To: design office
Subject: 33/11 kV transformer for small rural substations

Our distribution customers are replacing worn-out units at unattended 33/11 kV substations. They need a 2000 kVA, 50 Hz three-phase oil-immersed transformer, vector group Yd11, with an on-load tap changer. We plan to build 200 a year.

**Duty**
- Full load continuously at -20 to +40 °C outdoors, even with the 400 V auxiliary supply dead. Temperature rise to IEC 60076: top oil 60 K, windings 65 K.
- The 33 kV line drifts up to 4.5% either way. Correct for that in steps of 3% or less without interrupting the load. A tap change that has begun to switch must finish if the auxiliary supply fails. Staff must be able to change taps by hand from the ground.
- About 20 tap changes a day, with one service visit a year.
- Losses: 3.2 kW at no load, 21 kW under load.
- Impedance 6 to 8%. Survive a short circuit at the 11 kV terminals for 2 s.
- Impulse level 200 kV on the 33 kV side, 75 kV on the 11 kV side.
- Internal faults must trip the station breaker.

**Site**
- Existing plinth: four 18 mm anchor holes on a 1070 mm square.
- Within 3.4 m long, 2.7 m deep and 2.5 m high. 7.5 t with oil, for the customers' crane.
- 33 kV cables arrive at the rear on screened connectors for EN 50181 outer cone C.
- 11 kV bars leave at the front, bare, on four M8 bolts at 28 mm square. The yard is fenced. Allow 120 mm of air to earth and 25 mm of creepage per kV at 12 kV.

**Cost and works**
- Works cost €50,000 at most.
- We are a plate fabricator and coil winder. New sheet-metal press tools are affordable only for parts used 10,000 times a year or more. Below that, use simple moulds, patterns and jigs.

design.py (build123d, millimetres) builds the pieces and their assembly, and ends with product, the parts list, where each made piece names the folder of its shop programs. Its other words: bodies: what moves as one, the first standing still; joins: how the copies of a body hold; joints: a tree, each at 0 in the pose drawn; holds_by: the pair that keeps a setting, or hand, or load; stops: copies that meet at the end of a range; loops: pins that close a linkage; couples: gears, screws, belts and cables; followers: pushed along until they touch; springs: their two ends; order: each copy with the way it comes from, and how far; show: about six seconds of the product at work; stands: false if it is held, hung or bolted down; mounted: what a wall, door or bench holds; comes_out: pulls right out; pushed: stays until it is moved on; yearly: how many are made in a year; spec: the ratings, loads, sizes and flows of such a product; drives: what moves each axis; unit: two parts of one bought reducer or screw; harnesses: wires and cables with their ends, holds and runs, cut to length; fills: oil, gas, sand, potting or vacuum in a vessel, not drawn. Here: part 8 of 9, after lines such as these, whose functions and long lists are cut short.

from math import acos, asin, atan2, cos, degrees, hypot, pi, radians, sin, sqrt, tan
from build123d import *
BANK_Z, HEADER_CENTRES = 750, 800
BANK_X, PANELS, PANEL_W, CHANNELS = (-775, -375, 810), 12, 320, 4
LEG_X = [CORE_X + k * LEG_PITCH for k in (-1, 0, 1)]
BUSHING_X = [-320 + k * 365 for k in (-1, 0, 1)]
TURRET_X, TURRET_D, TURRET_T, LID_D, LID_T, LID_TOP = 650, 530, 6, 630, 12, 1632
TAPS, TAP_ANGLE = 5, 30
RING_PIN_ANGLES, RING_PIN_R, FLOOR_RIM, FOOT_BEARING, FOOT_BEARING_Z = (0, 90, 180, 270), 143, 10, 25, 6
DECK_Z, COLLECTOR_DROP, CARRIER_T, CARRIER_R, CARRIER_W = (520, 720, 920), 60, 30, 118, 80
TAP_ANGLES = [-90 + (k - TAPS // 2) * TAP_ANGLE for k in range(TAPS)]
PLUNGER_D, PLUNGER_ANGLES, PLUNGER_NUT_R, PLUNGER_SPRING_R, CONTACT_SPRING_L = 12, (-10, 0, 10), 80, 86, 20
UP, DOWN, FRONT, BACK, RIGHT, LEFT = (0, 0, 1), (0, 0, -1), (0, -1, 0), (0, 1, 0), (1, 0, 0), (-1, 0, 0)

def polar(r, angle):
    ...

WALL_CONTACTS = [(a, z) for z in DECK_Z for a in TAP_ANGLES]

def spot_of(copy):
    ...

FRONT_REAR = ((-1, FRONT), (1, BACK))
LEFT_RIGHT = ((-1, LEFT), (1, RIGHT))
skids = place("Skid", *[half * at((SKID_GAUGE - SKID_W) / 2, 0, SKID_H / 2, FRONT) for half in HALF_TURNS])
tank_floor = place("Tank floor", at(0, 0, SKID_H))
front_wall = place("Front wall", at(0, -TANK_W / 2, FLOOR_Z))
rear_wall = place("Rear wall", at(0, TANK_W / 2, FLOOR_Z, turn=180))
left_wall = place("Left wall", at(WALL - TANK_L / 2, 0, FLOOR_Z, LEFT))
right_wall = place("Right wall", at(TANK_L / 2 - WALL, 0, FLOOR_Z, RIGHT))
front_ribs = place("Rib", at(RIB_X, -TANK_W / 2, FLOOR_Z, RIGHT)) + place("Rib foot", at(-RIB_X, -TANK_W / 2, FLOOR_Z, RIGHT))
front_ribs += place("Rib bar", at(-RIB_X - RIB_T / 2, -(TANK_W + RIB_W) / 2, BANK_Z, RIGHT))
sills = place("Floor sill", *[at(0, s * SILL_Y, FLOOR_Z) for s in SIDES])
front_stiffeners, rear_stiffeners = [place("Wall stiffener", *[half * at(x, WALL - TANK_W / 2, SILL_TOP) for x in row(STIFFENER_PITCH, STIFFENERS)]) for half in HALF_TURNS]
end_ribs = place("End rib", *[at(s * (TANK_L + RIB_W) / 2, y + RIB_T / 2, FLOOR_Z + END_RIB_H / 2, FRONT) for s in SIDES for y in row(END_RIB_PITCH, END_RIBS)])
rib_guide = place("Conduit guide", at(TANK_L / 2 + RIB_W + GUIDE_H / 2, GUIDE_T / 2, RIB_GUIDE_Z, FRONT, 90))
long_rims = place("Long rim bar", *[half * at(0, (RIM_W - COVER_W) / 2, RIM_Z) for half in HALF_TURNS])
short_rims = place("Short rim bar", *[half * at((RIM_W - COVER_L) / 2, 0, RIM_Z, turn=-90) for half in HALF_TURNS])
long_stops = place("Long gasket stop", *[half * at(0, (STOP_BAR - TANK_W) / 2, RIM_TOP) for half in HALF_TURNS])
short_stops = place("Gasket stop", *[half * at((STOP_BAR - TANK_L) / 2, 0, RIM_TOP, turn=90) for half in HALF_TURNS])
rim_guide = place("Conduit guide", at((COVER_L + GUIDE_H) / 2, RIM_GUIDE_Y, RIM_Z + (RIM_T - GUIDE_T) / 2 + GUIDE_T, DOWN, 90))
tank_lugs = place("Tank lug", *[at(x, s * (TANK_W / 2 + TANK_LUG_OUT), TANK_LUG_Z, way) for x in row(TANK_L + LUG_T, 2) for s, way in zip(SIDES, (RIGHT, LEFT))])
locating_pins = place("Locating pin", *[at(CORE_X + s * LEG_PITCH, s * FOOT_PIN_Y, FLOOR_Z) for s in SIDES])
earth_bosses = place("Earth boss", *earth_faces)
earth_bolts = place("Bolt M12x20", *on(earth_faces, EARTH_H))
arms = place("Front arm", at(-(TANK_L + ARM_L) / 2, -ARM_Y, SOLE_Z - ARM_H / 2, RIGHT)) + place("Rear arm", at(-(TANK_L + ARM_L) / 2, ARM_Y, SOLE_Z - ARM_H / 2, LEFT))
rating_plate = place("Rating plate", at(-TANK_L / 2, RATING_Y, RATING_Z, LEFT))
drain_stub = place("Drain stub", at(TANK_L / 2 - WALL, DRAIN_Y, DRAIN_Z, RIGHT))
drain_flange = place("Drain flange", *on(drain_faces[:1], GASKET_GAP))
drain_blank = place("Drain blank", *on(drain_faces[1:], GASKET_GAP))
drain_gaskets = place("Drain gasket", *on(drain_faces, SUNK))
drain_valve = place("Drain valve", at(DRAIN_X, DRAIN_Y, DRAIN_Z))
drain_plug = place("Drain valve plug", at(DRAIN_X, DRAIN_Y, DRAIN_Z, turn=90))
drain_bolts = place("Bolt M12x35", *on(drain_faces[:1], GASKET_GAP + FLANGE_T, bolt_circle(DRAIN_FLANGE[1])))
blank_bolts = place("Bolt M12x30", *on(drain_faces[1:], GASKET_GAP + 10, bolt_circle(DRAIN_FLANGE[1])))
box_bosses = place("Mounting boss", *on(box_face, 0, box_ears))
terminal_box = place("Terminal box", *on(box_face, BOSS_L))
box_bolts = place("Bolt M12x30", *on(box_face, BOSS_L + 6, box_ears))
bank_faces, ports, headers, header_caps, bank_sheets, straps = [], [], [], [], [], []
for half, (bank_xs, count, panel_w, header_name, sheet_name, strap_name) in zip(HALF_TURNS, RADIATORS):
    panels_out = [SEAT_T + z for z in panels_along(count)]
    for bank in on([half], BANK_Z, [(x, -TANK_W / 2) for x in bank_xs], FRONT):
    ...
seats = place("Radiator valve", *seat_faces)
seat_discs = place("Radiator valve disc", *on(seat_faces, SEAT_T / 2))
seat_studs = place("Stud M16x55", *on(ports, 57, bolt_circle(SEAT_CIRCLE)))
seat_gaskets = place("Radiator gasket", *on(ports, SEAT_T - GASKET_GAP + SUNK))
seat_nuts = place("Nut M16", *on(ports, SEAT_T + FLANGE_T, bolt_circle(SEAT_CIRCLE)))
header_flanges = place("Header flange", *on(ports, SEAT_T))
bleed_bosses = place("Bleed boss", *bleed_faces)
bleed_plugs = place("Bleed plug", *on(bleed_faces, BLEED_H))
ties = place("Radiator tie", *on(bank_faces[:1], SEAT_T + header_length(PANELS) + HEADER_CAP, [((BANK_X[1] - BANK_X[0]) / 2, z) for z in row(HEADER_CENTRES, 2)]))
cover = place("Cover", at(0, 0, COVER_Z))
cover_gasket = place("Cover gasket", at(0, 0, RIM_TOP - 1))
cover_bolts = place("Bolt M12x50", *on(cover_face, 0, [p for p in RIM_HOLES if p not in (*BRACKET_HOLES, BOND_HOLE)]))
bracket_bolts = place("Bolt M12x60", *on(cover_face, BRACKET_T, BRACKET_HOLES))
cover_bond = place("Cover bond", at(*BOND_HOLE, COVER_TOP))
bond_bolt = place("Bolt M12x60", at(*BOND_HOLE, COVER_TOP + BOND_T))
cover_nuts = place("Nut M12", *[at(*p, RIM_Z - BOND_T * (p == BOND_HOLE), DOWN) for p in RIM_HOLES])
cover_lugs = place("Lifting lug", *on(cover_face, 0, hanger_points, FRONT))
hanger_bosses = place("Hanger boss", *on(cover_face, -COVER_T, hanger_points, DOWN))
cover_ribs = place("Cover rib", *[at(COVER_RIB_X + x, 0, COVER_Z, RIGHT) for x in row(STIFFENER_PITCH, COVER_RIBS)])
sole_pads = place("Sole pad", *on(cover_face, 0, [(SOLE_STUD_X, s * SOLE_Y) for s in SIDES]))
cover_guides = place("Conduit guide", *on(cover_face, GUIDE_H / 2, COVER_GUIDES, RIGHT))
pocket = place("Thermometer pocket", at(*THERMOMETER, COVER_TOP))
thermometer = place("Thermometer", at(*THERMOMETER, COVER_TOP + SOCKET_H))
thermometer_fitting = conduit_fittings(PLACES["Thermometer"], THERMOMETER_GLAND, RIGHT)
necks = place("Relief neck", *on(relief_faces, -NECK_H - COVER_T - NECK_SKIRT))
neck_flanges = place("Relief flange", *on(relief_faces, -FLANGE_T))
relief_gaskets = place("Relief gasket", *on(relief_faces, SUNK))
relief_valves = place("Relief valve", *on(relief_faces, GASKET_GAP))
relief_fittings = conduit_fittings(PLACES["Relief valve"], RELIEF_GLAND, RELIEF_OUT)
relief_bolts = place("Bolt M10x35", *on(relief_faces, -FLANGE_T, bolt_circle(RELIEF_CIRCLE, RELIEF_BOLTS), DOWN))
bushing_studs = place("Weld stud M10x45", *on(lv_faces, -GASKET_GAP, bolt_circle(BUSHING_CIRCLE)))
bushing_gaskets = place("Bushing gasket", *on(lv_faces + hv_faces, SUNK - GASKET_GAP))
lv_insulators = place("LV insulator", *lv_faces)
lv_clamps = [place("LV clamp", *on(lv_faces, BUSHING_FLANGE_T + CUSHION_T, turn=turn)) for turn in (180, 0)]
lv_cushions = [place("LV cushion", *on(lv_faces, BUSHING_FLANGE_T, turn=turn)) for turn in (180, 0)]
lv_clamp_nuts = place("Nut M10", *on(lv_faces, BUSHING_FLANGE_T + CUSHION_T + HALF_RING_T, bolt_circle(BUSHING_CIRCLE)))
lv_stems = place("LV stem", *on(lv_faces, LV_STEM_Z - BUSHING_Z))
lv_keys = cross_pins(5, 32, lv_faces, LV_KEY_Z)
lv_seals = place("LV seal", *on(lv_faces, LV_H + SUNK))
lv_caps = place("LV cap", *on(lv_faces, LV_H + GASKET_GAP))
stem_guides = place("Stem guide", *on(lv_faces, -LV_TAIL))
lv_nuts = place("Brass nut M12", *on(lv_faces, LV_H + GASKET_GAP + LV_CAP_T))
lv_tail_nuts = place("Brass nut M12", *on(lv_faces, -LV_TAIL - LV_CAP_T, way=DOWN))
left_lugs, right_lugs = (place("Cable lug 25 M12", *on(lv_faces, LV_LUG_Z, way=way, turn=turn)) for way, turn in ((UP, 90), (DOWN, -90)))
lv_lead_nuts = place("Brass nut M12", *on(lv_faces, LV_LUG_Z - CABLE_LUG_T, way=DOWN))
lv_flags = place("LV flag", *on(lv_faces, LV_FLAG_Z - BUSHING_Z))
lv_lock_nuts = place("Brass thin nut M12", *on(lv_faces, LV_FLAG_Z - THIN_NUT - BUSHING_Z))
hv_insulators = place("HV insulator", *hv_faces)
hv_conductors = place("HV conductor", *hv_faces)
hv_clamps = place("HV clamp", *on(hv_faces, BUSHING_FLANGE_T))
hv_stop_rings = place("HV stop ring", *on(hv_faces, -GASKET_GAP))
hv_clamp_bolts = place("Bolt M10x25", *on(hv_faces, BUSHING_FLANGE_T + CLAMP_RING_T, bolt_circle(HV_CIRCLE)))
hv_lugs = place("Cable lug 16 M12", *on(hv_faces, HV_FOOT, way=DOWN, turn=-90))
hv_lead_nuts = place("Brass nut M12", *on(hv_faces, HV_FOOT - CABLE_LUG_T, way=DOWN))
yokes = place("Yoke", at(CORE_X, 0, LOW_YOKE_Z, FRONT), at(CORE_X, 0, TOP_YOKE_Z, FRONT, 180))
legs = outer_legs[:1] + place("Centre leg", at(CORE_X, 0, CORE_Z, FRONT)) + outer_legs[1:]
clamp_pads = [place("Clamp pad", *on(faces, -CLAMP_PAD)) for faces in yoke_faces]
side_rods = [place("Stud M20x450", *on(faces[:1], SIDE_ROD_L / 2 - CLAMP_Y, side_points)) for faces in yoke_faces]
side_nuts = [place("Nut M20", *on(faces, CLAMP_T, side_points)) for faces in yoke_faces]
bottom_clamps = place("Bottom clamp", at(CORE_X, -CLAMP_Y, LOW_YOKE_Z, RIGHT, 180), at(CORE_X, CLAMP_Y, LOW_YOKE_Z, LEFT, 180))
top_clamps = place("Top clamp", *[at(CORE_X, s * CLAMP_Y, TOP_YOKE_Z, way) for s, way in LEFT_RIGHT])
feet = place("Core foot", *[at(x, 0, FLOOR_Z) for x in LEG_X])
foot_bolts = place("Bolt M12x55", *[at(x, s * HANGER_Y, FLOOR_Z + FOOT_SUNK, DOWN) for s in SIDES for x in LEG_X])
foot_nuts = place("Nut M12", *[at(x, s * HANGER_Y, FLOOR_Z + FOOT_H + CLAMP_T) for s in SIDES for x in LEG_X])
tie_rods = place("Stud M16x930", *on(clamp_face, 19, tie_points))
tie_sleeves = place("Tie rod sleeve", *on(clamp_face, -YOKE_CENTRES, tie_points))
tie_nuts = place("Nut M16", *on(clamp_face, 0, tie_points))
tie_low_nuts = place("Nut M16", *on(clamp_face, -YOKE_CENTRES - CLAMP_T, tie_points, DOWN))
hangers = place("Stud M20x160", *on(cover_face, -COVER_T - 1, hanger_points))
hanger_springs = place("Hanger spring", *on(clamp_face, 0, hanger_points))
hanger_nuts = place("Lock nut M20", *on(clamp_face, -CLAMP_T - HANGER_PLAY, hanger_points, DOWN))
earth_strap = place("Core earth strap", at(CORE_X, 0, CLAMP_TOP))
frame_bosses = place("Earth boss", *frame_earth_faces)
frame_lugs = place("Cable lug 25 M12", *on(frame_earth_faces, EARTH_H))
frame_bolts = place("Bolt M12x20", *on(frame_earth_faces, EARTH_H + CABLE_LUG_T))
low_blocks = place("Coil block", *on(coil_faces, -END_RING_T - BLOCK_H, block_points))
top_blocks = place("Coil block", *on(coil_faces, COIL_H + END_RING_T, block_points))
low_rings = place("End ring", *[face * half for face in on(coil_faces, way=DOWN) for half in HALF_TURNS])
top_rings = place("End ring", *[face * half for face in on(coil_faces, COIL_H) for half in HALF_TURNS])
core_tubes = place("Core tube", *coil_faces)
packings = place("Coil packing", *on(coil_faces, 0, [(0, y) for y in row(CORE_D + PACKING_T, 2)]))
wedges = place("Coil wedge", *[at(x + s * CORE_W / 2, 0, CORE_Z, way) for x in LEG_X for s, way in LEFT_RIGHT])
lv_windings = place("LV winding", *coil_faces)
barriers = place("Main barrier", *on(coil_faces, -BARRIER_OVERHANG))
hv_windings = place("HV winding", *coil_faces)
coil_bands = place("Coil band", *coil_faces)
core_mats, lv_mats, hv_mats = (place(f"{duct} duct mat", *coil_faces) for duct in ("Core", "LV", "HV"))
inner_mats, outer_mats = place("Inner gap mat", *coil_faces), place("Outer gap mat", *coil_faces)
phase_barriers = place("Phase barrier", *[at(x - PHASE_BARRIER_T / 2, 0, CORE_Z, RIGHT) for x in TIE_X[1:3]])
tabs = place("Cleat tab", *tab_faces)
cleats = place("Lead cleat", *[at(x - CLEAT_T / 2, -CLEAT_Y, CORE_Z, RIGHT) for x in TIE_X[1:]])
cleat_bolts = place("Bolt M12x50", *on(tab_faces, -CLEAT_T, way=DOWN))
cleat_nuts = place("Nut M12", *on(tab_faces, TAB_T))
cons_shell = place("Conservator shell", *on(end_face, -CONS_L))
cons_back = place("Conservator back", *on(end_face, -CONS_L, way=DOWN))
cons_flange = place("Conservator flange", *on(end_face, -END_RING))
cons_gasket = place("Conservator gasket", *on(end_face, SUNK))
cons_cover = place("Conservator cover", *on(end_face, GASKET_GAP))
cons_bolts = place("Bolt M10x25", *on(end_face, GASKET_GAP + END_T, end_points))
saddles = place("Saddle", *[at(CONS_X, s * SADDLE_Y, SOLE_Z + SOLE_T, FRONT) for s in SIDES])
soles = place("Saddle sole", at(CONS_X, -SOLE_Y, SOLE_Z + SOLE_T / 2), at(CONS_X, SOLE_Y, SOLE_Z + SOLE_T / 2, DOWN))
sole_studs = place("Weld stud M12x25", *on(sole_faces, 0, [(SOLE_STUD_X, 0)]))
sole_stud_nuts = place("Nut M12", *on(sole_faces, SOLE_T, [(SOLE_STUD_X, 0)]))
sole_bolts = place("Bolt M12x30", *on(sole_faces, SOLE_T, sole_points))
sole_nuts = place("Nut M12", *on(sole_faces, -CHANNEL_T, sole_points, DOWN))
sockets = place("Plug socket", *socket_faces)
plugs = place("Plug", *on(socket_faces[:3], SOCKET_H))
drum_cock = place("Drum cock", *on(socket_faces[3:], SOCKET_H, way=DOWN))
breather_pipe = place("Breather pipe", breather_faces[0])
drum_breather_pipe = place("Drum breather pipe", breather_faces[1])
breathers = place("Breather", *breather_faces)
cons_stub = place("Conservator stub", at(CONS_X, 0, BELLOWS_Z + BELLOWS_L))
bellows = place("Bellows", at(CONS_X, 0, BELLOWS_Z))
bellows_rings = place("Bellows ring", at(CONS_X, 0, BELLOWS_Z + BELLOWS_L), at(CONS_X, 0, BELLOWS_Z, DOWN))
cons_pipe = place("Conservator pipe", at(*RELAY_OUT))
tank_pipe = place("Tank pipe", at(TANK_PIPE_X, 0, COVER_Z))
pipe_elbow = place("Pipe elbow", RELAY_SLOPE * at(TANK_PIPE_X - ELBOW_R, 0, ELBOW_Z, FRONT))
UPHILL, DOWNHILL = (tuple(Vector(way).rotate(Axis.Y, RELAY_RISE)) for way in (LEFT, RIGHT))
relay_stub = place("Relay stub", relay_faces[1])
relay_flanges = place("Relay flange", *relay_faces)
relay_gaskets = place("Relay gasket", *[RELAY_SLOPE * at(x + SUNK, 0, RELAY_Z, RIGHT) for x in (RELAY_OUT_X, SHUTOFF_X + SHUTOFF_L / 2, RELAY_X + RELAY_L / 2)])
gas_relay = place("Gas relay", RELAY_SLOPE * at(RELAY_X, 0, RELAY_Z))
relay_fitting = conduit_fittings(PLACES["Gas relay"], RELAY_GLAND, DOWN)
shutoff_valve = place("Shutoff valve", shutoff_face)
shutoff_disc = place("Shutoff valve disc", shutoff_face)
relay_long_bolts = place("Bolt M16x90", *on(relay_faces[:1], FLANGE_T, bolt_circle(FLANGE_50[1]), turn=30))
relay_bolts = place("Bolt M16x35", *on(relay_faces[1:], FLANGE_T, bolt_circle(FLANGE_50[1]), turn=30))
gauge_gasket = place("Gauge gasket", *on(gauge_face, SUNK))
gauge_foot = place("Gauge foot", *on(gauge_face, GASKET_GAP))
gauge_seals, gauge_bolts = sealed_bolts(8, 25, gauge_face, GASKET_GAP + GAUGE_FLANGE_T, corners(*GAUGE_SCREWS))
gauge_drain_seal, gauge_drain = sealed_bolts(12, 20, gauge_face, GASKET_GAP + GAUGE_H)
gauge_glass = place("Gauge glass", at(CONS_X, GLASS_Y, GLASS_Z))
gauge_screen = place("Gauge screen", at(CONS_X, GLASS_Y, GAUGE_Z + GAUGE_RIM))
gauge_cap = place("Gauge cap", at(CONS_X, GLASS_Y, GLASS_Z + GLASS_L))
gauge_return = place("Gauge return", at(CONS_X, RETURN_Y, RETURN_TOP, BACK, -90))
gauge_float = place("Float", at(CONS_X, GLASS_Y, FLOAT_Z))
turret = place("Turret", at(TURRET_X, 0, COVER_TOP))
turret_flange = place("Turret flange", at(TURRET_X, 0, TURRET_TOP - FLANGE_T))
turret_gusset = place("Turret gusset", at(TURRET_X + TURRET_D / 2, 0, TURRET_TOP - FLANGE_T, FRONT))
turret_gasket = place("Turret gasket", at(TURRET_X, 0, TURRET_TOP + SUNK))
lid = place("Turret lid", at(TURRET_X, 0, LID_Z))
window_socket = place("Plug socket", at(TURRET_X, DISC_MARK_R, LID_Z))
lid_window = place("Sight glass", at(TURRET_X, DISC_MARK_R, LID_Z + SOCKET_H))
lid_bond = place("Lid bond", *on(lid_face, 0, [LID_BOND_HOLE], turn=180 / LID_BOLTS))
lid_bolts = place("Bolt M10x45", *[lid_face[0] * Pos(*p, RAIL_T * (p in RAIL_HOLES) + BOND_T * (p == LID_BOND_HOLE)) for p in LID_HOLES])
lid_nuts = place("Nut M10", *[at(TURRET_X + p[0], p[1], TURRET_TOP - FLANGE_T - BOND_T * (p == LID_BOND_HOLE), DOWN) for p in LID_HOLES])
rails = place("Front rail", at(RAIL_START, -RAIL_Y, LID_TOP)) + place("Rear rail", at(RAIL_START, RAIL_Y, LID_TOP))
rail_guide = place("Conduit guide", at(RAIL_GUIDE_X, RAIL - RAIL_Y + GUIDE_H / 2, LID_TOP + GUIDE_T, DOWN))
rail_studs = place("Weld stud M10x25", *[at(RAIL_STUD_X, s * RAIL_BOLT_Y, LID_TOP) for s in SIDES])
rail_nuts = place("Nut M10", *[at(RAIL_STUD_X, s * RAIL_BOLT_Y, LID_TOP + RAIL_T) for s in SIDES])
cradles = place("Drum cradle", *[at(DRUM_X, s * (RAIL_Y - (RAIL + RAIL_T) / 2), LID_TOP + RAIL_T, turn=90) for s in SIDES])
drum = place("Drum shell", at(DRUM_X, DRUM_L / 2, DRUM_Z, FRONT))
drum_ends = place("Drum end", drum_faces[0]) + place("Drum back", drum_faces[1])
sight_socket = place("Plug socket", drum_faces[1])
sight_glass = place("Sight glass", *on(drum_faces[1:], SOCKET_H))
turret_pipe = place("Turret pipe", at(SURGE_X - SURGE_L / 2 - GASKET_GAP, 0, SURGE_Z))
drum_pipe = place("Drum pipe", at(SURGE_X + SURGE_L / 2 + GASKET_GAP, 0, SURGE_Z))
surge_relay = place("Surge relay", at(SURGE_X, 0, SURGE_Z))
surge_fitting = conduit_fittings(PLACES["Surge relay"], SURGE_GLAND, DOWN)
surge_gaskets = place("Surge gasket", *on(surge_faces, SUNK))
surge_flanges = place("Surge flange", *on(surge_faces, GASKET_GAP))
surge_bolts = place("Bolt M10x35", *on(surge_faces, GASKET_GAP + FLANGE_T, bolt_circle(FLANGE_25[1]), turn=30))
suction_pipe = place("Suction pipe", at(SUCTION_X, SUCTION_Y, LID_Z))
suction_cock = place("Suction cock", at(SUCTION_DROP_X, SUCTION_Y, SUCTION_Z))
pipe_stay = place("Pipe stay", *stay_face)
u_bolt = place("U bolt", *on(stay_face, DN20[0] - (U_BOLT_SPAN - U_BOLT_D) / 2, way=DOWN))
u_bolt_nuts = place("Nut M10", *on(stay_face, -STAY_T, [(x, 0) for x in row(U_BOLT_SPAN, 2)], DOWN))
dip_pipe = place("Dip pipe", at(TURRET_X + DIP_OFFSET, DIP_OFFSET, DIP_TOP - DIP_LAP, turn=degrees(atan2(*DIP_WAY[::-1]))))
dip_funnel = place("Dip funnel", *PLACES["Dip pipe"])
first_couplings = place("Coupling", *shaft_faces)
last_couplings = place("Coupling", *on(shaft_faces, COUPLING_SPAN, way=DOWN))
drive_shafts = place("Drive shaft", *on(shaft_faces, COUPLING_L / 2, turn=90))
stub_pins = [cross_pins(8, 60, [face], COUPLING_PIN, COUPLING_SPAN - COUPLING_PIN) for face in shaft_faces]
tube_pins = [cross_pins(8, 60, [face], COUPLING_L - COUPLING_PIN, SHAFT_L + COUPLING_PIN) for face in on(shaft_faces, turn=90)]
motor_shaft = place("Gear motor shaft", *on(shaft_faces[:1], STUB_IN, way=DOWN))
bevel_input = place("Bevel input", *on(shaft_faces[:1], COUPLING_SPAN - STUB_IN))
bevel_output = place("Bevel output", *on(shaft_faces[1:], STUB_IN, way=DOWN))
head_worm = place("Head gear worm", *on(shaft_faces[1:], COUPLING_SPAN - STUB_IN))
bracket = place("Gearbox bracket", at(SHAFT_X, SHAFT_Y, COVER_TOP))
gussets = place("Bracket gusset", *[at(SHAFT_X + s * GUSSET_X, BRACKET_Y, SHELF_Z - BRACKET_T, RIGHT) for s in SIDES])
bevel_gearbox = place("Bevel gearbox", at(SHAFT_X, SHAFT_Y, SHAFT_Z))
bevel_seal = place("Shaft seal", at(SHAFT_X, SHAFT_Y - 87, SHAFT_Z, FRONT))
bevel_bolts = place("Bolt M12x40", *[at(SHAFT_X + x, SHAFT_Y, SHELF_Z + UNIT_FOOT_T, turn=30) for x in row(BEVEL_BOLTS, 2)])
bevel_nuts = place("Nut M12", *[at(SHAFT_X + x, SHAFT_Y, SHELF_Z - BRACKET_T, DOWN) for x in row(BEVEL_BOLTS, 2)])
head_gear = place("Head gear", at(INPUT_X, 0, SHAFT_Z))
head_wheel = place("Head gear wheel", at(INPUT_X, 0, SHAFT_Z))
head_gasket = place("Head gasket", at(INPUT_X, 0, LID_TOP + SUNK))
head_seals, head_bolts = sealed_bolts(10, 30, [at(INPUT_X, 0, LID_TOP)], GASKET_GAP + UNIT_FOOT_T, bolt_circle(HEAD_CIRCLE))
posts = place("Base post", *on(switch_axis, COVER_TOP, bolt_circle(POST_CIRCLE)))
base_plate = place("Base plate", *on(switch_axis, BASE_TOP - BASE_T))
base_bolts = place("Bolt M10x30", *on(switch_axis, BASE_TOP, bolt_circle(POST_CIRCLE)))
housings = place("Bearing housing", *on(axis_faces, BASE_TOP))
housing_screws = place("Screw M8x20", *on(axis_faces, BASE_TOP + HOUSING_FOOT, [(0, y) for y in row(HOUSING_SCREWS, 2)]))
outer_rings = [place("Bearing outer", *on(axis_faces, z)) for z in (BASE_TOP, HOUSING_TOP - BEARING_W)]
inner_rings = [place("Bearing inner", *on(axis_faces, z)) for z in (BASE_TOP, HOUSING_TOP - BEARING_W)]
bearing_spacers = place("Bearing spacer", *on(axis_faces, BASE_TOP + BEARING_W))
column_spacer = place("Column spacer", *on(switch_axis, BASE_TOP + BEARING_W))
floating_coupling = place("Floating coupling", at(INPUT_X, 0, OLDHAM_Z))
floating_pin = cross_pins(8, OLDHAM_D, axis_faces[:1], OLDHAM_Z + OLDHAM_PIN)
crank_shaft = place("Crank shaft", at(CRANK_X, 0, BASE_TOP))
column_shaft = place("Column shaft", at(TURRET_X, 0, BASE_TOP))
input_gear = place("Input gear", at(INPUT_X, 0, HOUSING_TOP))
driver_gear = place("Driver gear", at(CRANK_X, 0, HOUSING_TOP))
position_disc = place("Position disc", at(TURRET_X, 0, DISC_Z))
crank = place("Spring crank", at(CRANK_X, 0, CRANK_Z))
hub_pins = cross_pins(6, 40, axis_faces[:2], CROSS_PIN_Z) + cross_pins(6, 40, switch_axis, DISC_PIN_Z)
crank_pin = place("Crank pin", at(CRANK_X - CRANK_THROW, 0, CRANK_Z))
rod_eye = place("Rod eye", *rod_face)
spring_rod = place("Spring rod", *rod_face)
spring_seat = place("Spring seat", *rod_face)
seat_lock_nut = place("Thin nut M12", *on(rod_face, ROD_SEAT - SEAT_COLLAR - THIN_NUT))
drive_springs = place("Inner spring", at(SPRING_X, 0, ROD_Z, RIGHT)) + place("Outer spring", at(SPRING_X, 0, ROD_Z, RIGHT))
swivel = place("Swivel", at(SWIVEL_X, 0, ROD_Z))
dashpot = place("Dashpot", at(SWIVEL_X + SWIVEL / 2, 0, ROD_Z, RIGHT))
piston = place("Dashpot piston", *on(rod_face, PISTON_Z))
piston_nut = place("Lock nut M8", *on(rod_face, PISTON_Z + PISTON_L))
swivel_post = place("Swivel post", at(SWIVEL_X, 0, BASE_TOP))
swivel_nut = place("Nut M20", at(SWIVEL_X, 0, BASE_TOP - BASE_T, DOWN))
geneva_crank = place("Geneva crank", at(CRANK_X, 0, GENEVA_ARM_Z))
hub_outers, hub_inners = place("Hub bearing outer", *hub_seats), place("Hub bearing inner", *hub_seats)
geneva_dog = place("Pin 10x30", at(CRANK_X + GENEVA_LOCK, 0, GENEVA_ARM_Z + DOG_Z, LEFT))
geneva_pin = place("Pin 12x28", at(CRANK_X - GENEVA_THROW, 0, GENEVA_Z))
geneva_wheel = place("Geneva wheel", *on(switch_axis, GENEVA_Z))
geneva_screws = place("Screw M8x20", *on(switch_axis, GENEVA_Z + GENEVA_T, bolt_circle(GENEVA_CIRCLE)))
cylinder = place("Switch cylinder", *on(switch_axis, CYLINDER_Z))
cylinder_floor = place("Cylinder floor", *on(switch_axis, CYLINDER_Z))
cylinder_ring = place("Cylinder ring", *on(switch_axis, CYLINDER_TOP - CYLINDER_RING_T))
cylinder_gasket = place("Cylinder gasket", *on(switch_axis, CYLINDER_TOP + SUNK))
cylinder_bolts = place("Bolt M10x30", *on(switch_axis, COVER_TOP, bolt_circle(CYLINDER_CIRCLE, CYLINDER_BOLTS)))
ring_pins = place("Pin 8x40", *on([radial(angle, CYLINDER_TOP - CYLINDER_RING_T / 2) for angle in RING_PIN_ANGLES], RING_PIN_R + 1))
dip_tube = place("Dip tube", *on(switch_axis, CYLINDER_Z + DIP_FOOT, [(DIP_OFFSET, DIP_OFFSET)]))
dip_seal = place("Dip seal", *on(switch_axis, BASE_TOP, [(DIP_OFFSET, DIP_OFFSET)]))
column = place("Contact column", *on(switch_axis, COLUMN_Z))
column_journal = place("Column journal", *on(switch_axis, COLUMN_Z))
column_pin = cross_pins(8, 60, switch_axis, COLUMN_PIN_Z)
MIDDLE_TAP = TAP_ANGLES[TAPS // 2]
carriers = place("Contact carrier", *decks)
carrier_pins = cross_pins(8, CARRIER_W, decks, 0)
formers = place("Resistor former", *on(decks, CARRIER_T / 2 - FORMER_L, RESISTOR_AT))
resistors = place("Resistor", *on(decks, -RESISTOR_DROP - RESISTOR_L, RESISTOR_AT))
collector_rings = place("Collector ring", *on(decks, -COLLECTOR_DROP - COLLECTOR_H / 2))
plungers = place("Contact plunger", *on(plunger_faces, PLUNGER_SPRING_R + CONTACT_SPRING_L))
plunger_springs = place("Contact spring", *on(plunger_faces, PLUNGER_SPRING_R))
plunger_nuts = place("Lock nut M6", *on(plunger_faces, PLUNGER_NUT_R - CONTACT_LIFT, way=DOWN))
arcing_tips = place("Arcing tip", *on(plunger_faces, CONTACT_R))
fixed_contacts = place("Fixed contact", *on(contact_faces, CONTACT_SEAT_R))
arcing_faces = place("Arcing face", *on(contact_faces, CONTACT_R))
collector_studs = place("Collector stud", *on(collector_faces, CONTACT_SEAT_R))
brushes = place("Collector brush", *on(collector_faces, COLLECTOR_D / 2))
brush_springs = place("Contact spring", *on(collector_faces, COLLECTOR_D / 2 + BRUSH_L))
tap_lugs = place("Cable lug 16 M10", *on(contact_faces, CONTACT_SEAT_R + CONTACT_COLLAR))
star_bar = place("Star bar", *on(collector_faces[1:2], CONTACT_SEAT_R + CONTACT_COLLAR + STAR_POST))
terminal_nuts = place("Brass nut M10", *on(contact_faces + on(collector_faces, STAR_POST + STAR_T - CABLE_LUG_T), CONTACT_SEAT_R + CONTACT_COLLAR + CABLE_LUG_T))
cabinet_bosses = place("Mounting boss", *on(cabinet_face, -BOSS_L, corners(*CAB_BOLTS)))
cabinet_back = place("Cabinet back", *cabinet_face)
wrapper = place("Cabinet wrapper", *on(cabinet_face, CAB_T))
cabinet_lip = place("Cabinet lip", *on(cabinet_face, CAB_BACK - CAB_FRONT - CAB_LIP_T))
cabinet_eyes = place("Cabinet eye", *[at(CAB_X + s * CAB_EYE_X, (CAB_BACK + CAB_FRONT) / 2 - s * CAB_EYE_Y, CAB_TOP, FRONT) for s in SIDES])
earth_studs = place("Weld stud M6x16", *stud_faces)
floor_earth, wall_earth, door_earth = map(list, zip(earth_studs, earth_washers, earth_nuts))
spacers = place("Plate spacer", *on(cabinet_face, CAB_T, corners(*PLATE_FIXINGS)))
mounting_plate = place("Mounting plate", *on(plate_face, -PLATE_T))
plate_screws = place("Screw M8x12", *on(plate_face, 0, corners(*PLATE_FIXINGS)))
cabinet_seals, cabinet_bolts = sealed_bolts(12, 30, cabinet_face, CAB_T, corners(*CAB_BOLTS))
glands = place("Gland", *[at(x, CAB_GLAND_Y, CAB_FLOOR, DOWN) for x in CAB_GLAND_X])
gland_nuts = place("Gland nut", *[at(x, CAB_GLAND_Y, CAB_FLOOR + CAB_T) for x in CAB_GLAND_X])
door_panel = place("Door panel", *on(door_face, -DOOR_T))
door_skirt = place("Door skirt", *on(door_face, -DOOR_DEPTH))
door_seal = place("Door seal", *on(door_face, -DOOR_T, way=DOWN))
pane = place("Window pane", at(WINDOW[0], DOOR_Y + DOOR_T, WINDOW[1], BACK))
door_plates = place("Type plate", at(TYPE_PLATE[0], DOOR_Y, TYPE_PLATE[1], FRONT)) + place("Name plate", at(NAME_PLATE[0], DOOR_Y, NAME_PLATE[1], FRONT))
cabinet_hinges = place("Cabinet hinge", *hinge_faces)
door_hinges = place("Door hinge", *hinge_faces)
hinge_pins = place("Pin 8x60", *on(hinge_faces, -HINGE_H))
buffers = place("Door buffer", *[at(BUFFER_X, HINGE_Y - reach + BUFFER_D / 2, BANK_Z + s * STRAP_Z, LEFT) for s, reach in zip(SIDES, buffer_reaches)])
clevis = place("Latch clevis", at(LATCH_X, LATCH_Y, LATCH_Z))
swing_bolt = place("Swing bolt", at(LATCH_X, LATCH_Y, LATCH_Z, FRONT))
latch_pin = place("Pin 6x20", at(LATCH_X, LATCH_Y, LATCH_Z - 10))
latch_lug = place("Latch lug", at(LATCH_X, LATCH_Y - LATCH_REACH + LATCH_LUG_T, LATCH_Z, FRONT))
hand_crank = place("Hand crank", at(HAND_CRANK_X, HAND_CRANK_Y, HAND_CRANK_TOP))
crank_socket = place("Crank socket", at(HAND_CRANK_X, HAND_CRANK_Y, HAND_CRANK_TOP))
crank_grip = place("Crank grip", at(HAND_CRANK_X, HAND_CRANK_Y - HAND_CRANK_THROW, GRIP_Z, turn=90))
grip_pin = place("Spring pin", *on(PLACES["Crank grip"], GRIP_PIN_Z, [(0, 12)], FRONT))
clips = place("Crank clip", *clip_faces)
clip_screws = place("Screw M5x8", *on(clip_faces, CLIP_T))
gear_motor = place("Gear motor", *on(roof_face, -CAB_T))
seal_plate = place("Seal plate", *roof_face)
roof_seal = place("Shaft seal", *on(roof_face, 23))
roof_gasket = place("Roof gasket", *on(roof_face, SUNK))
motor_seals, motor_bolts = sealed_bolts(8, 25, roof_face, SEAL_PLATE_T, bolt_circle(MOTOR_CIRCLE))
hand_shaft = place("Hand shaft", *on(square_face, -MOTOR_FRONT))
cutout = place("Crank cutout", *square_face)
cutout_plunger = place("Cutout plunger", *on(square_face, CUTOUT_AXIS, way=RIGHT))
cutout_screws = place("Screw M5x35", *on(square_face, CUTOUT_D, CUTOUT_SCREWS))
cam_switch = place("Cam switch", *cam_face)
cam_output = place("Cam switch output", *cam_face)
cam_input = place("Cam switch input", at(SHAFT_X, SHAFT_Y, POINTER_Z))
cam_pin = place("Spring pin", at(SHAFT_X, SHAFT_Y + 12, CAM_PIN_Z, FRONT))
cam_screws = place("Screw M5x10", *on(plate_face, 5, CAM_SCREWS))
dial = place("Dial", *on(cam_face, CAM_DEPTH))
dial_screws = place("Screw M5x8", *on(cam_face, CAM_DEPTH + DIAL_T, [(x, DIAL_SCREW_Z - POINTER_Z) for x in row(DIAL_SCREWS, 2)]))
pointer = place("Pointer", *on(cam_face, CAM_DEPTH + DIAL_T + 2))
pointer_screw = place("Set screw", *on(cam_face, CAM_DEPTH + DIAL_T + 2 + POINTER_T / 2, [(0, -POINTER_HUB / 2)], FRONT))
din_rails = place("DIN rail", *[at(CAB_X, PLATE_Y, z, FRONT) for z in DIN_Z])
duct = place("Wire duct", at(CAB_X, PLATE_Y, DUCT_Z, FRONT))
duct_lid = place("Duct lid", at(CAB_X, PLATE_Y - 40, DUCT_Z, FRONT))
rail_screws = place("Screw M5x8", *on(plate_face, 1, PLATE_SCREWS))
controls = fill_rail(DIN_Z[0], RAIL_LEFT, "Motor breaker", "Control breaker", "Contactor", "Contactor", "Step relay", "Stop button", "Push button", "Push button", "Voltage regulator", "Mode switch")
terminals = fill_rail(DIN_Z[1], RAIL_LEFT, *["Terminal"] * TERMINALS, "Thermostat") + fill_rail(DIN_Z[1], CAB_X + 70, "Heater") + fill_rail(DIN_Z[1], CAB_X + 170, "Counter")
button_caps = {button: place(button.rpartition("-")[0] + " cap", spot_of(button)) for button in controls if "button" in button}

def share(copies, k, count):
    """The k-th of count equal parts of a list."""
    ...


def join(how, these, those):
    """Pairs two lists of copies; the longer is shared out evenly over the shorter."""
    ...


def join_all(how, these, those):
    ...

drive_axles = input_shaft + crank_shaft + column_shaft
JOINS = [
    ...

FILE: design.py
    *join("weld", cons_back + cons_flange + saddles + sockets[:2] + cons_stub + breather_pipe, cons_shell),
    *join("weld", bellows_rings, bellows),
    *join("weld", cons_stub + cons_pipe, bellows_rings),
    *join("weld", turret_gusset, turret + turret_flange),
    *join("weld", soles, saddles),
    *join("weld", necks[1:] + turret_pipe + suction_pipe + rail_studs + window_socket, lid),
    *join("weld", dip_pipe, suction_pipe + dip_funnel),
    *join("weld", drum_ends + cradles + sockets[2:] + drum_pipe + drum_breather_pipe, drum),
    *join("weld", sight_socket, drum_ends[1:]),
    *join("weld", rails, cradles),
    *join("weld", gussets, bracket),
    *join("glue", rating_plate, left_wall),
    *join("glue", gauge_foot + gauge_screen + gauge_cap, gauge_glass),
    *join("glue", gauge_return, gauge_cap + cons_cover),
    *join("glue", lv_cushions[0] + lv_cushions[1], lv_insulators * 2),
    *join("overmould", hv_insulators, hv_conductors),
    # Radiators: the sheets are seam welded in pairs, then arc welded to both headers
    *[j for sheets in bank_sheets for j in join("weld", sheets[::2], sheets[1::2])],
    *[j for k, sheets in enumerate(bank_sheets) for j in join_all("weld", sheets, share(headers, k, len(bank_faces)))],
    *join("weld", header_flanges + header_caps + bleed_bosses, headers * 3),
    # A strap is tacked to every panel; the outer two are listed
    *[j for k, sheets in enumerate(bank_sheets) for j in join_all("weld", share(straps, k, len(bank_faces)), [sheets[0], sheets[-1]])],
    *join("weld", ties * 2, header_caps[:4]),
    # Core and coils
    *join("weld", frame_bosses, top_clamps[1:] + cover),
    *join("solder", earth_strap, top_clamps[1:]),
    *join("glue", core_mats * 2, core_tubes + lv_windings),
    *join("glue", packings, core_tubes),
    *join("glue", wedges, core_tubes),
    *join("glue", coil_bands, hv_windings),
    *join("glue", lv_mats + hv_mats, lv_windings + hv_windings),
    *join("glue", inner_mats + outer_mats, barriers * 2),
    *join("glue", low_rings + top_rings, hv_windings * 2),
    *join("glue", low_blocks + top_blocks, low_rings + top_rings),
    *join("glue", clamp_pads[0] + clamp_pads[1], bottom_clamps + top_clamps),
    *join("glue", phase_barriers, yokes[:1]),
    *join("weld", tabs, bottom_clamps[:1] + top_clamps[:1]),
    # Selector switch: bonded with epoxy, and pinned where it carries torque; its wall studs are screwed in
    *join("glue", cylinder_floor + cylinder_ring, cylinder),
    *join("glue", column_journal + collector_rings, column),
    *join("glue", formers, carriers),
    *join("glue", resistors, formers),  # ceramic cement
    *join("glue", dip_tube, cylinder_floor),
    *join("braze", arcing_tips + arcing_faces, plungers + fixed_contacts),
    *join_all("press", ring_pins, cylinder_ring + cylinder),
    *join("press", carrier_pins + column_pin, carriers + column_shaft),
    *join("press", carrier_pins + column_pin, column),
    # Drive: bearings and cross pins
    *join("press", outer_rings[0] + outer_rings[1], housings * 2),
    *join("press", inner_rings[0][:2] + inner_rings[1][:2], drive_axles[:2] * 2),
    *join("press", floating_pin, floating_coupling),
    *join("press", hub_pins * 2, drive_axles + input_gear + crank + position_disc),
    *join("press", geneva_dog + hub_inners, crank_shaft),
    *join("press", hub_outers, geneva_crank),
    *join("press", geneva_pin + crank_pin + dashpot, geneva_crank + crank + swivel),
    *[j for k in (0, 1) for j in join("press", stub_pins[k] + tube_pins[k], [first_couplings[k], last_couplings[k]] * 2)],
    *join("press", cam_pin, motor_shaft + cam_input),
    *join("press", bevel_seal + roof_seal, bevel_gearbox + seal_plate),
    # Cabinet: TIG welds
    *join("weld", wrapper + spacers, cabinet_back),
    *join("weld", cabinet_hinges + clevis + cabinet_lip + cabinet_eyes + earth_studs[:2], wrapper),
    *join("weld", earth_studs[2:], door_panel),
    *join("weld", door_panel + door_hinges + latch_lug, door_skirt),
    *join("weld", crank_socket, hand_crank),
    *join("glue", door_seal + pane + door_plates, door_panel),
    *join("glue", buffers, share(straps, len(BANK_X) - 1, len(bank_faces))[:2]),
    *join("press", hinge_pins + latch_pin + crank_grip, cabinet_hinges + clevis + hand_crank),
    *join("press", grip_pin, hand_crank + crank_grip),
    *join("clamp", clips, hand_crank),
    *join("clamp", duct_lid, duct),  # it snaps over beads on the duct's fingers
    *join("snap", controls, din_rails[:1]),
    *join("snap", terminals, din_rails[1:]),
]


def put(copies, way=None, travel=0):
    copies = ["@" + copies] if isinstance(copies, str) else copies
    return {"put": copies, **({"from": way, "travel": travel} if way else {})}


def put_along(copies, *moves):
    """Several straight moves, from the copies' place outward; each is a way and a length."""
    return {**put(copies), "path": [[c * length for c in way] for way, length in moves]}


def wound_in(copies):
    return {**put(copies), "in_place": "wound"}


def group(name, *steps):
    return {"group": name, "steps": list(steps)}


def from_both(copies, ways, travel):
    return [put(share(copies, k, 2), way, travel) for k, (_, way) in enumerate(ways)]


def in_turn(copies, way, travel):
    return [put([copy], way, travel) for copy in copies]


def tipped(contact, tip, way):
    """A contact with its arcing piece brazed on."""
    return group(f"tipped {contact}", put([contact]), put([tip], way, 10))


def outward(angle):
    return (*polar(1, angle), 0)


def bank_steps(k):
    """Welds one radiator and hangs it on its studs."""
    banks = len(bank_faces)
    out, inward, sides = (FRONT, BACK, LEFT_RIGHT) if k < len(BANK_X) else (BACK, FRONT, LEFT_RIGHT[::-1])
    low, high = share(headers, k, banks)
    panels = []
    for n, (near_sheet, far_sheet) in enumerate(zip(bank_sheets[k][::2], bank_sheets[k][1::2])):
        name = f"panel {k + 1}.{n + 1}"
        panels += [group(name, put([near_sheet]), put([far_sheet], out, 20)), put(name, UP, 100)]
    return [
        group(f"radiator {k + 1}", put([low]), *panels, put([high], UP, 100), put(share(header_flanges, k, banks), inward, 40), put(share(header_caps, k, banks), out, 20),
              *from_both(share(straps, k, banks), sides, 20),
              *[put([copies[2 * k + n]], way, 20) for copies in (bleed_bosses, bleed_plugs) for n, way in enumerate((DOWN, UP))]),
        put(share(seat_gaskets, k, banks), out, 700),
        put(f"radiator {k + 1}", out, 700),
        *[put_along([nut], (out, 18), (outward(0 if (c in (0, 3)) == (n == (k < len(BANK_X))) else 180), 60)) if spot_of(nut).position.Z < BANK_Z + HEADER_CENTRES / 2
          else put_along([nut], (out, 60), (UP, 150)) for n in (0, 1) for c, nut in enumerate(share(seat_nuts, 2 * k + n, 2 * banks))],
    ]


def coil_steps(k):
    # Mats, LV strip, barrier, HV strip and band are wound one over the other on the core tube; here the finished layers are nested
    def own(copies):
        return share(copies, k, len(LEG_X))

    return [
        group(f"coil {k + 1}", put(own(core_tubes)), wound_in(own(core_mats)), put(own(lv_windings), UP, 660), wound_in(own(lv_mats)),
              put(own(barriers), UP, 660), wound_in(own(inner_mats)), put(own(hv_windings), UP, 660), wound_in(own(outer_mats)), wound_in(own(hv_mats)), wound_in(own(coil_bands)),
              put(own(low_rings), DOWN, 50), put(own(low_blocks), DOWN, 50), put(own(top_rings), UP, 50)),
        put(f"coil {k + 1}", UP, 950),
        put(own(packings) + own(wedges), UP, 950),
        put(own(top_blocks), UP, 250),
    ]


def clamp_steps(k):
    """Pulls the clamps of the bottom (0) or top (1) yoke together."""
    front, rear = (bottom_clamps, top_clamps)[k]
    return [
        group(f"front clamp {k + 1}", put([front]), put(share(tabs, k, 2), FRONT, 150), put(clamp_pads[k][:1], BACK, 20)),
        put(f"front clamp {k + 1}", FRONT, 200),
        group(f"rear clamp {k + 1}", put([rear]), *in_turn(frame_bosses[:1] + earth_strap, UP, 30) * k, put(clamp_pads[k][1:], DOWN, 160)),
        put(f"rear clamp {k + 1}", (BACK, UP)[k], 200),
        put(side_rods[k], FRONT, 600),
        put(side_nuts[k][:2], FRONT, 200),
        put(side_nuts[k][2:], BACK, 200),
    ]


def deck_steps(k):
    steps = [put([carriers[k]])]
    for n, angle in enumerate(PLUNGER_ANGLES, k * len(PLUNGER_ANGLES)):
        way = outward(MIDDLE_TAP + angle)
        steps += [put([plunger_springs[n]], way, 50), tipped(plungers[n], arcing_tips[n], way), put(f"tipped {plungers[n]}", way, 70),
                  put_along([plunger_nuts[n]], (way, -11), (UP, 40))]
    for former, resistor in share(list(zip(formers, resistors)), k, len(DECK_Z)):
        steps += [group(f"wound {former}", put([former]), put([resistor], DOWN, 90)), put(f"wound {former}", DOWN, 40)]
    return [
        put([collector_rings[k]], UP, 950),
        group(f"deck {k + 1}", *steps),
        put(f"deck {k + 1}", UP, 950),
        put([carrier_pins[k]], RIGHT, 120),
    ]


def bushing_steps(k):
    return [
        group(f"LV bushing {k + 1}", put([lv_insulators[k]]), put([lv_stems[k]], UP, 450), put([lv_keys[k]], FRONT, 60), *[put([c[k]], DOWN, 60) for c in (stem_guides, lv_tail_nuts)],
              *[put([c[k]], UP, 80) for c in (lv_seals, lv_caps, lv_nuts, lv_lock_nuts, lv_flags)],
              *[put([c[k]], way, 80) for c, (_, way) in zip(lv_cushions + lv_clamps, FRONT_REAR * 2)]),
        put(f"LV bushing {k + 1}", UP, 600),
        group(f"HV bushing {k + 1}", put([hv_conductors[k]]), {**put([hv_insulators[k]]), "in_place": "poured"}),
        put(f"HV bushing {k + 1}", UP, 600),
    ]


def bearing_steps(k):
    """Fills one housing. A shaft that is tight in its bearings takes them first, standing on the anvil, and goes in with them.
    The press sleeve bears on both rings, so no force passes the balls."""
    lower, upper = ([outers[k], inners[k]] for outers, inners in zip(outer_rings, inner_rings))
    stack = [put(copies, UP, 190) for copies in (lower, [bearing_spacers[k]], upper)]
    if drive_axles[k] in column_shaft:
        return [stack[0], put(column_spacer, UP, 45), *stack[1:]]
    return [group(f"spindle {k + 1}", put([drive_axles[k]]), *stack), put(f"spindle {k + 1}", UP, 110)]


def shaft_steps(k, along):
    return [put([drive_shafts[k]]), put([last_couplings[k]], along, 50), put([first_couplings[k]], tuple(-c for c in along), 50), put(tube_pins[k], RIGHT, 70)]


TANK_STEPS = [
    put(tank_floor), put(skids, DOWN, 50), put(locating_pins + sills, UP, 50), put(front_wall + rear_wall, UP, 50),
    put(front_stiffeners + rear_stiffeners, UP, 1200), put(left_wall + right_wall, UP, 1200),
    put(long_rims, UP, 50), put(short_rims, UP, 50), put(long_stops + short_stops, UP, 50),
    *[put([seat, disc], tuple(Plane(spot_of(seat)).z_dir), 300) for seat, disc in zip(seats, seat_discs)],
    put(front_ribs + cabinet_bosses, FRONT, 300), put(tank_lugs[:2] + earth_bosses[:1], LEFT, 100), put(arms, LEFT, 100),
    put(tank_lugs[2:] + earth_bosses[1:] + box_bosses + drain_stub, RIGHT, 100), *from_both(end_ribs, LEFT_RIGHT, 100), put(drain_flange + rib_guide + rim_guide + pipe_stay, RIGHT, 100),
    *from_both(seat_studs, FRONT_REAR, 300), *from_both(earth_bolts, LEFT_RIGHT, 400), put(rating_plate, LEFT, 400),
    put(drain_gaskets[:1], RIGHT, 50), put(drain_valve + drain_plug, RIGHT, 50), put(drain_bolts[2:], LEFT, 40), put_along(drain_bolts[:2], (LEFT, 40), (UP, 300)),
    put(drain_gaskets[1:], RIGHT, 50), put(drain_blank, RIGHT, 50), put(blank_bolts, RIGHT, 50), put(cover_gasket, UP, 60),
]
# The laminations are laid in a few at a time; here each leg and yoke goes in whole
# Every plain nut and screw under oil is set with oil-proof threadlocker
CORE_STEPS = [
    put(yokes[:1]), put(legs, UP, 200), *clamp_steps(0), put(feet, DOWN, 60), put(foot_bolts, DOWN, 80), *in_turn(foot_nuts, UP, 30),
    *[step for k in range(len(LEG_X)) for step in coil_steps(k)], put(phase_barriers + tie_sleeves, UP, 950), put(yokes[1:], UP, 200), *clamp_steps(1),
    put(tie_rods, UP, 950), put(tie_nuts, UP, 50), *in_turn(tie_low_nuts, DOWN, 25),
    put(cleats, FRONT, 150), put(cleat_bolts, LEFT, 60), put(cleat_nuts, RIGHT, 20), put(hanger_springs, UP, 100),
]

SWITCH_STEPS = [
    put(cylinder), put(cylinder_ring, UP, 50), put(cylinder_floor, DOWN, 50), *[put([pin], outward(angle), 50) for pin, angle in zip(ring_pins, RING_PIN_ANGLES)],
    *[step for brush, spring, stud in zip(brushes, brush_springs, collector_studs)
      for step in (group(f"sprung {stud}", put([brush]), *in_turn([spring, stud], FRONT, 120)), put(f"sprung {stud}", FRONT, 200))],
    put(dip_tube, UP, 1100),
    group("column", put(column), put(column_journal, DOWN, 50), *[step for k in range(len(DECK_Z)) for step in deck_steps(k)], put(column_shaft, UP, 80),
          put(column_pin, BACK, 150), put(geneva_wheel, UP, 150), put(geneva_screws, UP, 150)),
    # Turned a quarter, its carriers pass the collector studs: so it is also lifted out through the turret for service
    {**put_along("column", (UP, 1100)), "turn": {"at": (TURRET_X, 0, 0), "axis": DOWN, "angle": 90}},
    *[step for contact, face, (angle, _) in zip(fixed_contacts, arcing_faces, WALL_CONTACTS)
      for step in (tipped(contact, face, outward(angle + 180)), put(f"tipped {contact}", outward(angle), 100))],
]
SPRING_DRIVE_STEPS = [
    put(base_plate),
    *[step for k, housing in enumerate(housings) for step in (group(f"housing {k + 1}", put([housing]), *bearing_steps(k)), put(f"housing {k + 1}", UP, 240))],
    put(housing_screws, UP, 200), put(swivel_post, UP, 220), put(swivel_nut, DOWN, 60),
    group("geneva crank", put(geneva_crank), put(hub_outers[1:] + hub_inners[1:], DOWN, 55), put(hub_outers[:1] + hub_inners[:1], DOWN, 30), put(geneva_pin, DOWN, 40)),
    put("geneva crank", DOWN, 45), put(geneva_dog, RIGHT, 40), put(input_gear, UP, 180), put(driver_gear, UP, 180),
    put(crank, UP, 150), put(hub_pins[:2], FRONT, 280), put(floating_coupling, UP, 60), put(floating_pin, FRONT, 280),
]
COVER_STEPS = [
    put(cover), put(cover_lugs + cover_guides + sole_pads + bushing_studs + hv_stop_rings + pocket + necks[:1] + tank_pipe + posts, UP, 200), put(hanger_bosses + frame_bosses[1:] + cover_ribs, DOWN, 150),
    put(sole_studs + neck_flanges[:1] + turret, UP, 300), put(turret_flange + pipe_elbow, UP, 50), put(turret_gusset, RIGHT, 80), put(relay_stub, UPHILL, 100), put(relay_flanges[1:], UPHILL, 100),
    put(bushing_gaskets, UP, 400), *[step for k in range(len(BUSHING_X)) for step in bushing_steps(k)], put(hv_clamps, UP, 400),
    *in_turn(lv_clamp_nuts, UP, 20), put(hv_clamp_bolts, UP, 150),
    put(cylinder_gasket, DOWN, 200), group("selector switch", *SWITCH_STEPS), put("selector switch", DOWN, 400), put(cylinder_bolts, UP, 450),
    group("spring drive", *SPRING_DRIVE_STEPS), put("spring drive", UP, 400), put(base_bolts + position_disc + dip_seal, UP, 350), put_along(hub_pins[2:], (FRONT, 60), (UP, 250)),
    group("spring", put(spring_rod), *in_turn(spring_seat + seat_lock_nut + rod_eye, LEFT, 50), put(drive_springs, RIGHT, 280),
          group("swivel", put(swivel), put(dashpot, RIGHT, 40)), put("swivel", RIGHT, 80), *in_turn(piston + piston_nut, RIGHT, 80)),
    put("spring", UP, 250), put(crank_pin, UP, 250),
    put(hangers, DOWN, 950),
]
LEAD_STEPS = [
    put_along(hv_lugs, (DOWN, 25), (BACK, 200)), put(left_lugs, DOWN, 25), put(right_lugs, DOWN, 25), put(hv_lead_nuts + lv_lead_nuts, DOWN, 25),
    *[put(copies[k : len(tap_lugs) : TAPS], outward(angle), 20) for copies in (tap_lugs, terminal_nuts) for k, angle in enumerate(TAP_ANGLES)],
    put(star_bar, FRONT, 20), put(terminal_nuts[len(tap_lugs) :], FRONT, 20),
    *[put_along([copies[k]], (way, 25), (BACK, 300)) for copies in (frame_lugs, frame_bolts) for k, way in enumerate((UP, DOWN))],
]
LID_STEPS = [
    put(lid), put(necks[1:] + turret_pipe + rail_studs + window_socket, UP, 60), put(suction_pipe, UP, 1050), put(neck_flanges[1:], UP, 50), put(surge_flanges[:1], RIGHT, 80),
    *in_turn(dip_pipe + dip_funnel, DOWN, 900), put(lid_window, UP, 140),
]
DRUM_STEPS = [
    put(drum), put(sockets[2:3], UP, 40), put(sockets[3:] + drum_pipe + drum_breather_pipe, DOWN, 200), put(surge_flanges[1:], LEFT, 100),
    *from_both(drum_ends, FRONT_REAR, 20), *in_turn(sight_socket + sight_glass, BACK, 30),
    put(cradles, DOWN, 820), *from_both(rails, FRONT_REAR, 130), put(plugs[2:] + rail_guide, UP, 40), put(drum_cock, DOWN, 720),
]
CONSERVATOR_STEPS = [
    put(cons_shell), put(sockets[:1], UP, 40), put(sockets[1:2] + cons_stub + breather_pipe, DOWN, 520),
    group("bellows", put(bellows), put(bellows_rings[:1], UP, 10), put(bellows_rings[1:], DOWN, 10)), put("bellows", DOWN, 600), put(cons_pipe, DOWN, 600), put(relay_flanges[:1], DOWNHILL, 200),
    put(saddles, DOWN, 750), put(soles, DOWN, 220), put(cons_flange, FRONT, 30), put(cons_back, BACK, 30), put(plugs[:1], UP, 80), put(plugs[1:2], DOWN, 620),
    put(cons_gasket, FRONT, 20), put(cons_cover, FRONT, 20), put(cons_bolts, FRONT, 60),
    put(gauge_gasket, FRONT, 20), group("gauge", put(gauge_foot), *in_turn(gauge_glass + gauge_screen + gauge_float, UP, 500), put(gauge_cap, UP, 80), put(gauge_return, BACK, 20)),
    put("gauge", FRONT, 20), put(gauge_seals + gauge_drain_seal, FRONT, 120), put(gauge_bolts + gauge_drain, FRONT, 120),
]
CABINET_STEPS = [
    put(cabinet_back), put(spacers, FRONT, 20), put(wrapper, FRONT, 30), put(cabinet_lip, FRONT, 20), put(earth_studs[:1] + cabinet_eyes, UP, 20), put(earth_studs[1:2], LEFT, 20),
    put(cabinet_hinges, RIGHT, 20), put(clevis, LEFT, 20), put(hinge_pins, UP, 70),
    put(swing_bolt, FRONT, 100), put(latch_pin, UP, 30), put(glands, DOWN, 20), put(gland_nuts, UP, 20), put(clips, RIGHT, 50), put(clip_screws, RIGHT, 50),
    group("control plate", put(mounting_plate), put(din_rails + duct, FRONT, 20), put(rail_screws, FRONT, 60),
          *[put([device, *button_caps.get(device, [])], RIGHT, 480) for device in controls + terminals]),
    put("control plate", FRONT, 300), put(plate_screws, FRONT, 300),
    put_along(gear_motor + motor_shaft + hand_shaft, (DOWN, 105), (FRONT, 300)), *in_turn(roof_gasket + seal_plate, UP, 100), put(roof_seal + motor_seals, UP, 80), put(motor_bolts, UP, 120),
    put(cutout + cutout_plunger, FRONT, 300), put(cutout_screws, FRONT, 300),
    put_along(cam_switch + cam_input + cam_output, (DOWN, 24), (FRONT, 300)), put(cam_screws + cam_pin, FRONT, 300),
    put(dial, FRONT, 60), put(dial_screws + pointer, FRONT, 60), put(pointer_screw, DOWN, 15), put(duct_lid, FRONT, 300),
    *in_turn(floor_earth[1:], UP, 20), *in_turn(wall_earth[1:], LEFT, 20),
]
ORDER = [
    *TANK_STEPS,
    group("active part", *CORE_STEPS, group("cover", *COVER_STEPS), put("cover", UP, 900),
          *[put_along(share(hanger_nuts, k, 2), (DOWN, 40), (way, 400)) for k, (_, way) in enumerate(FRONT_REAR)], *LEAD_STEPS),
    put("active part", UP, 1250),
    group("gearbox bracket", put(bracket), put(gussets, FRONT, 240)), put("gearbox bracket", UP, 400),
    put(cover_bond, BACK, 300), *in_turn(cover_bolts + bracket_bolts + bond_bolt, UP, 65), *in_turn(cover_nuts, DOWN, 16), put(thermometer, UP, 550),
    *[step for k in range(len(bank_faces)) for step in bank_steps(k)], put(ties, FRONT, 20),
    group("conservator", *CONSERVATOR_STEPS), put("conservator", UP, 600), put(sole_bolts + sole_stud_nuts, UP, 40), put(sole_nuts, DOWN, 20),
    group("gas relay", put(gas_relay), put(relay_gaskets[2:], DOWNHILL, 20), put(relay_gaskets[1:2], UPHILL, 20), put(shutoff_valve + shutoff_disc, UPHILL, 80), put(relay_gaskets[:1], UPHILL, 20)),
    put_along("gas relay", (BACK, 190), (RIGHT, 500), (UP, 900)), put(relay_long_bolts, UPHILL, 95), put(relay_bolts, DOWNHILL, 40),
    put(turret_gasket, UP, 700), group("turret lid", *LID_STEPS), put("turret lid", UP, 1550), put_along(lid_bond, (BACK, 60), (UP, 700)),
    group("small conservator", *DRUM_STEPS), put("small conservator", UP, 1200), put(lid_bolts + rail_nuts, UP, 50), *in_turn(lid_nuts, DOWN, 20),
    group("surge relay", put(surge_relay), *from_both(surge_gaskets, LEFT_RIGHT, 40)), put("surge relay", UP, 650), *from_both(surge_bolts, LEFT_RIGHT, 40),
    put(relief_gaskets, UP, 20), put(relief_valves[:1], BACK, 850), put(relief_valves[1:], UP, 550),
    *[put_along([bolt], (DOWN, 40), *[(FRONT, 60), (LEFT, 400)] * (bolt == relief_bolts[4])) for bolt in relief_bolts],
    *[put([fitting], tuple(Plane(spot_of(fitting)).z_dir), 15) for fitting in thermometer_fitting + relief_fittings + relay_fitting + surge_fitting],
    put(u_bolt, FRONT, 70), put(u_bolt_nuts, BACK, 40), put(breathers + suction_cock, DOWN, 30), put(terminal_box, RIGHT, 550), put(box_bolts, RIGHT, 550),
    group("cabinet", *CABINET_STEPS), put("cabinet", FRONT, 600), put(cabinet_seals, FRONT, 600), put(cabinet_bolts, FRONT, 600),
    group("vertical shaft", *shaft_steps(0, UP)), put("vertical shaft", UP, 1200), put(head_gasket, UP, 650),
    group("gearboxes", *shaft_steps(1, BACK), put(bevel_gearbox + bevel_input + bevel_output, FRONT, 50), put(bevel_seal, FRONT, 20),
          put(head_gear + head_worm + head_wheel, BACK, 50), put(stub_pins[1], UP, 120)),
    put("gearboxes", UP, 800), put(stub_pins[0], FRONT, 520), *in_turn(bevel_bolts + head_seals + head_bolts, UP, 42), put(bevel_nuts, DOWN, 20),
    group("hand crank", put(hand_crank), put(crank_socket, UP, 30), put(crank_grip, DOWN, 70), put(grip_pin, RIGHT, 30)), put("hand crank", RIGHT, 20),
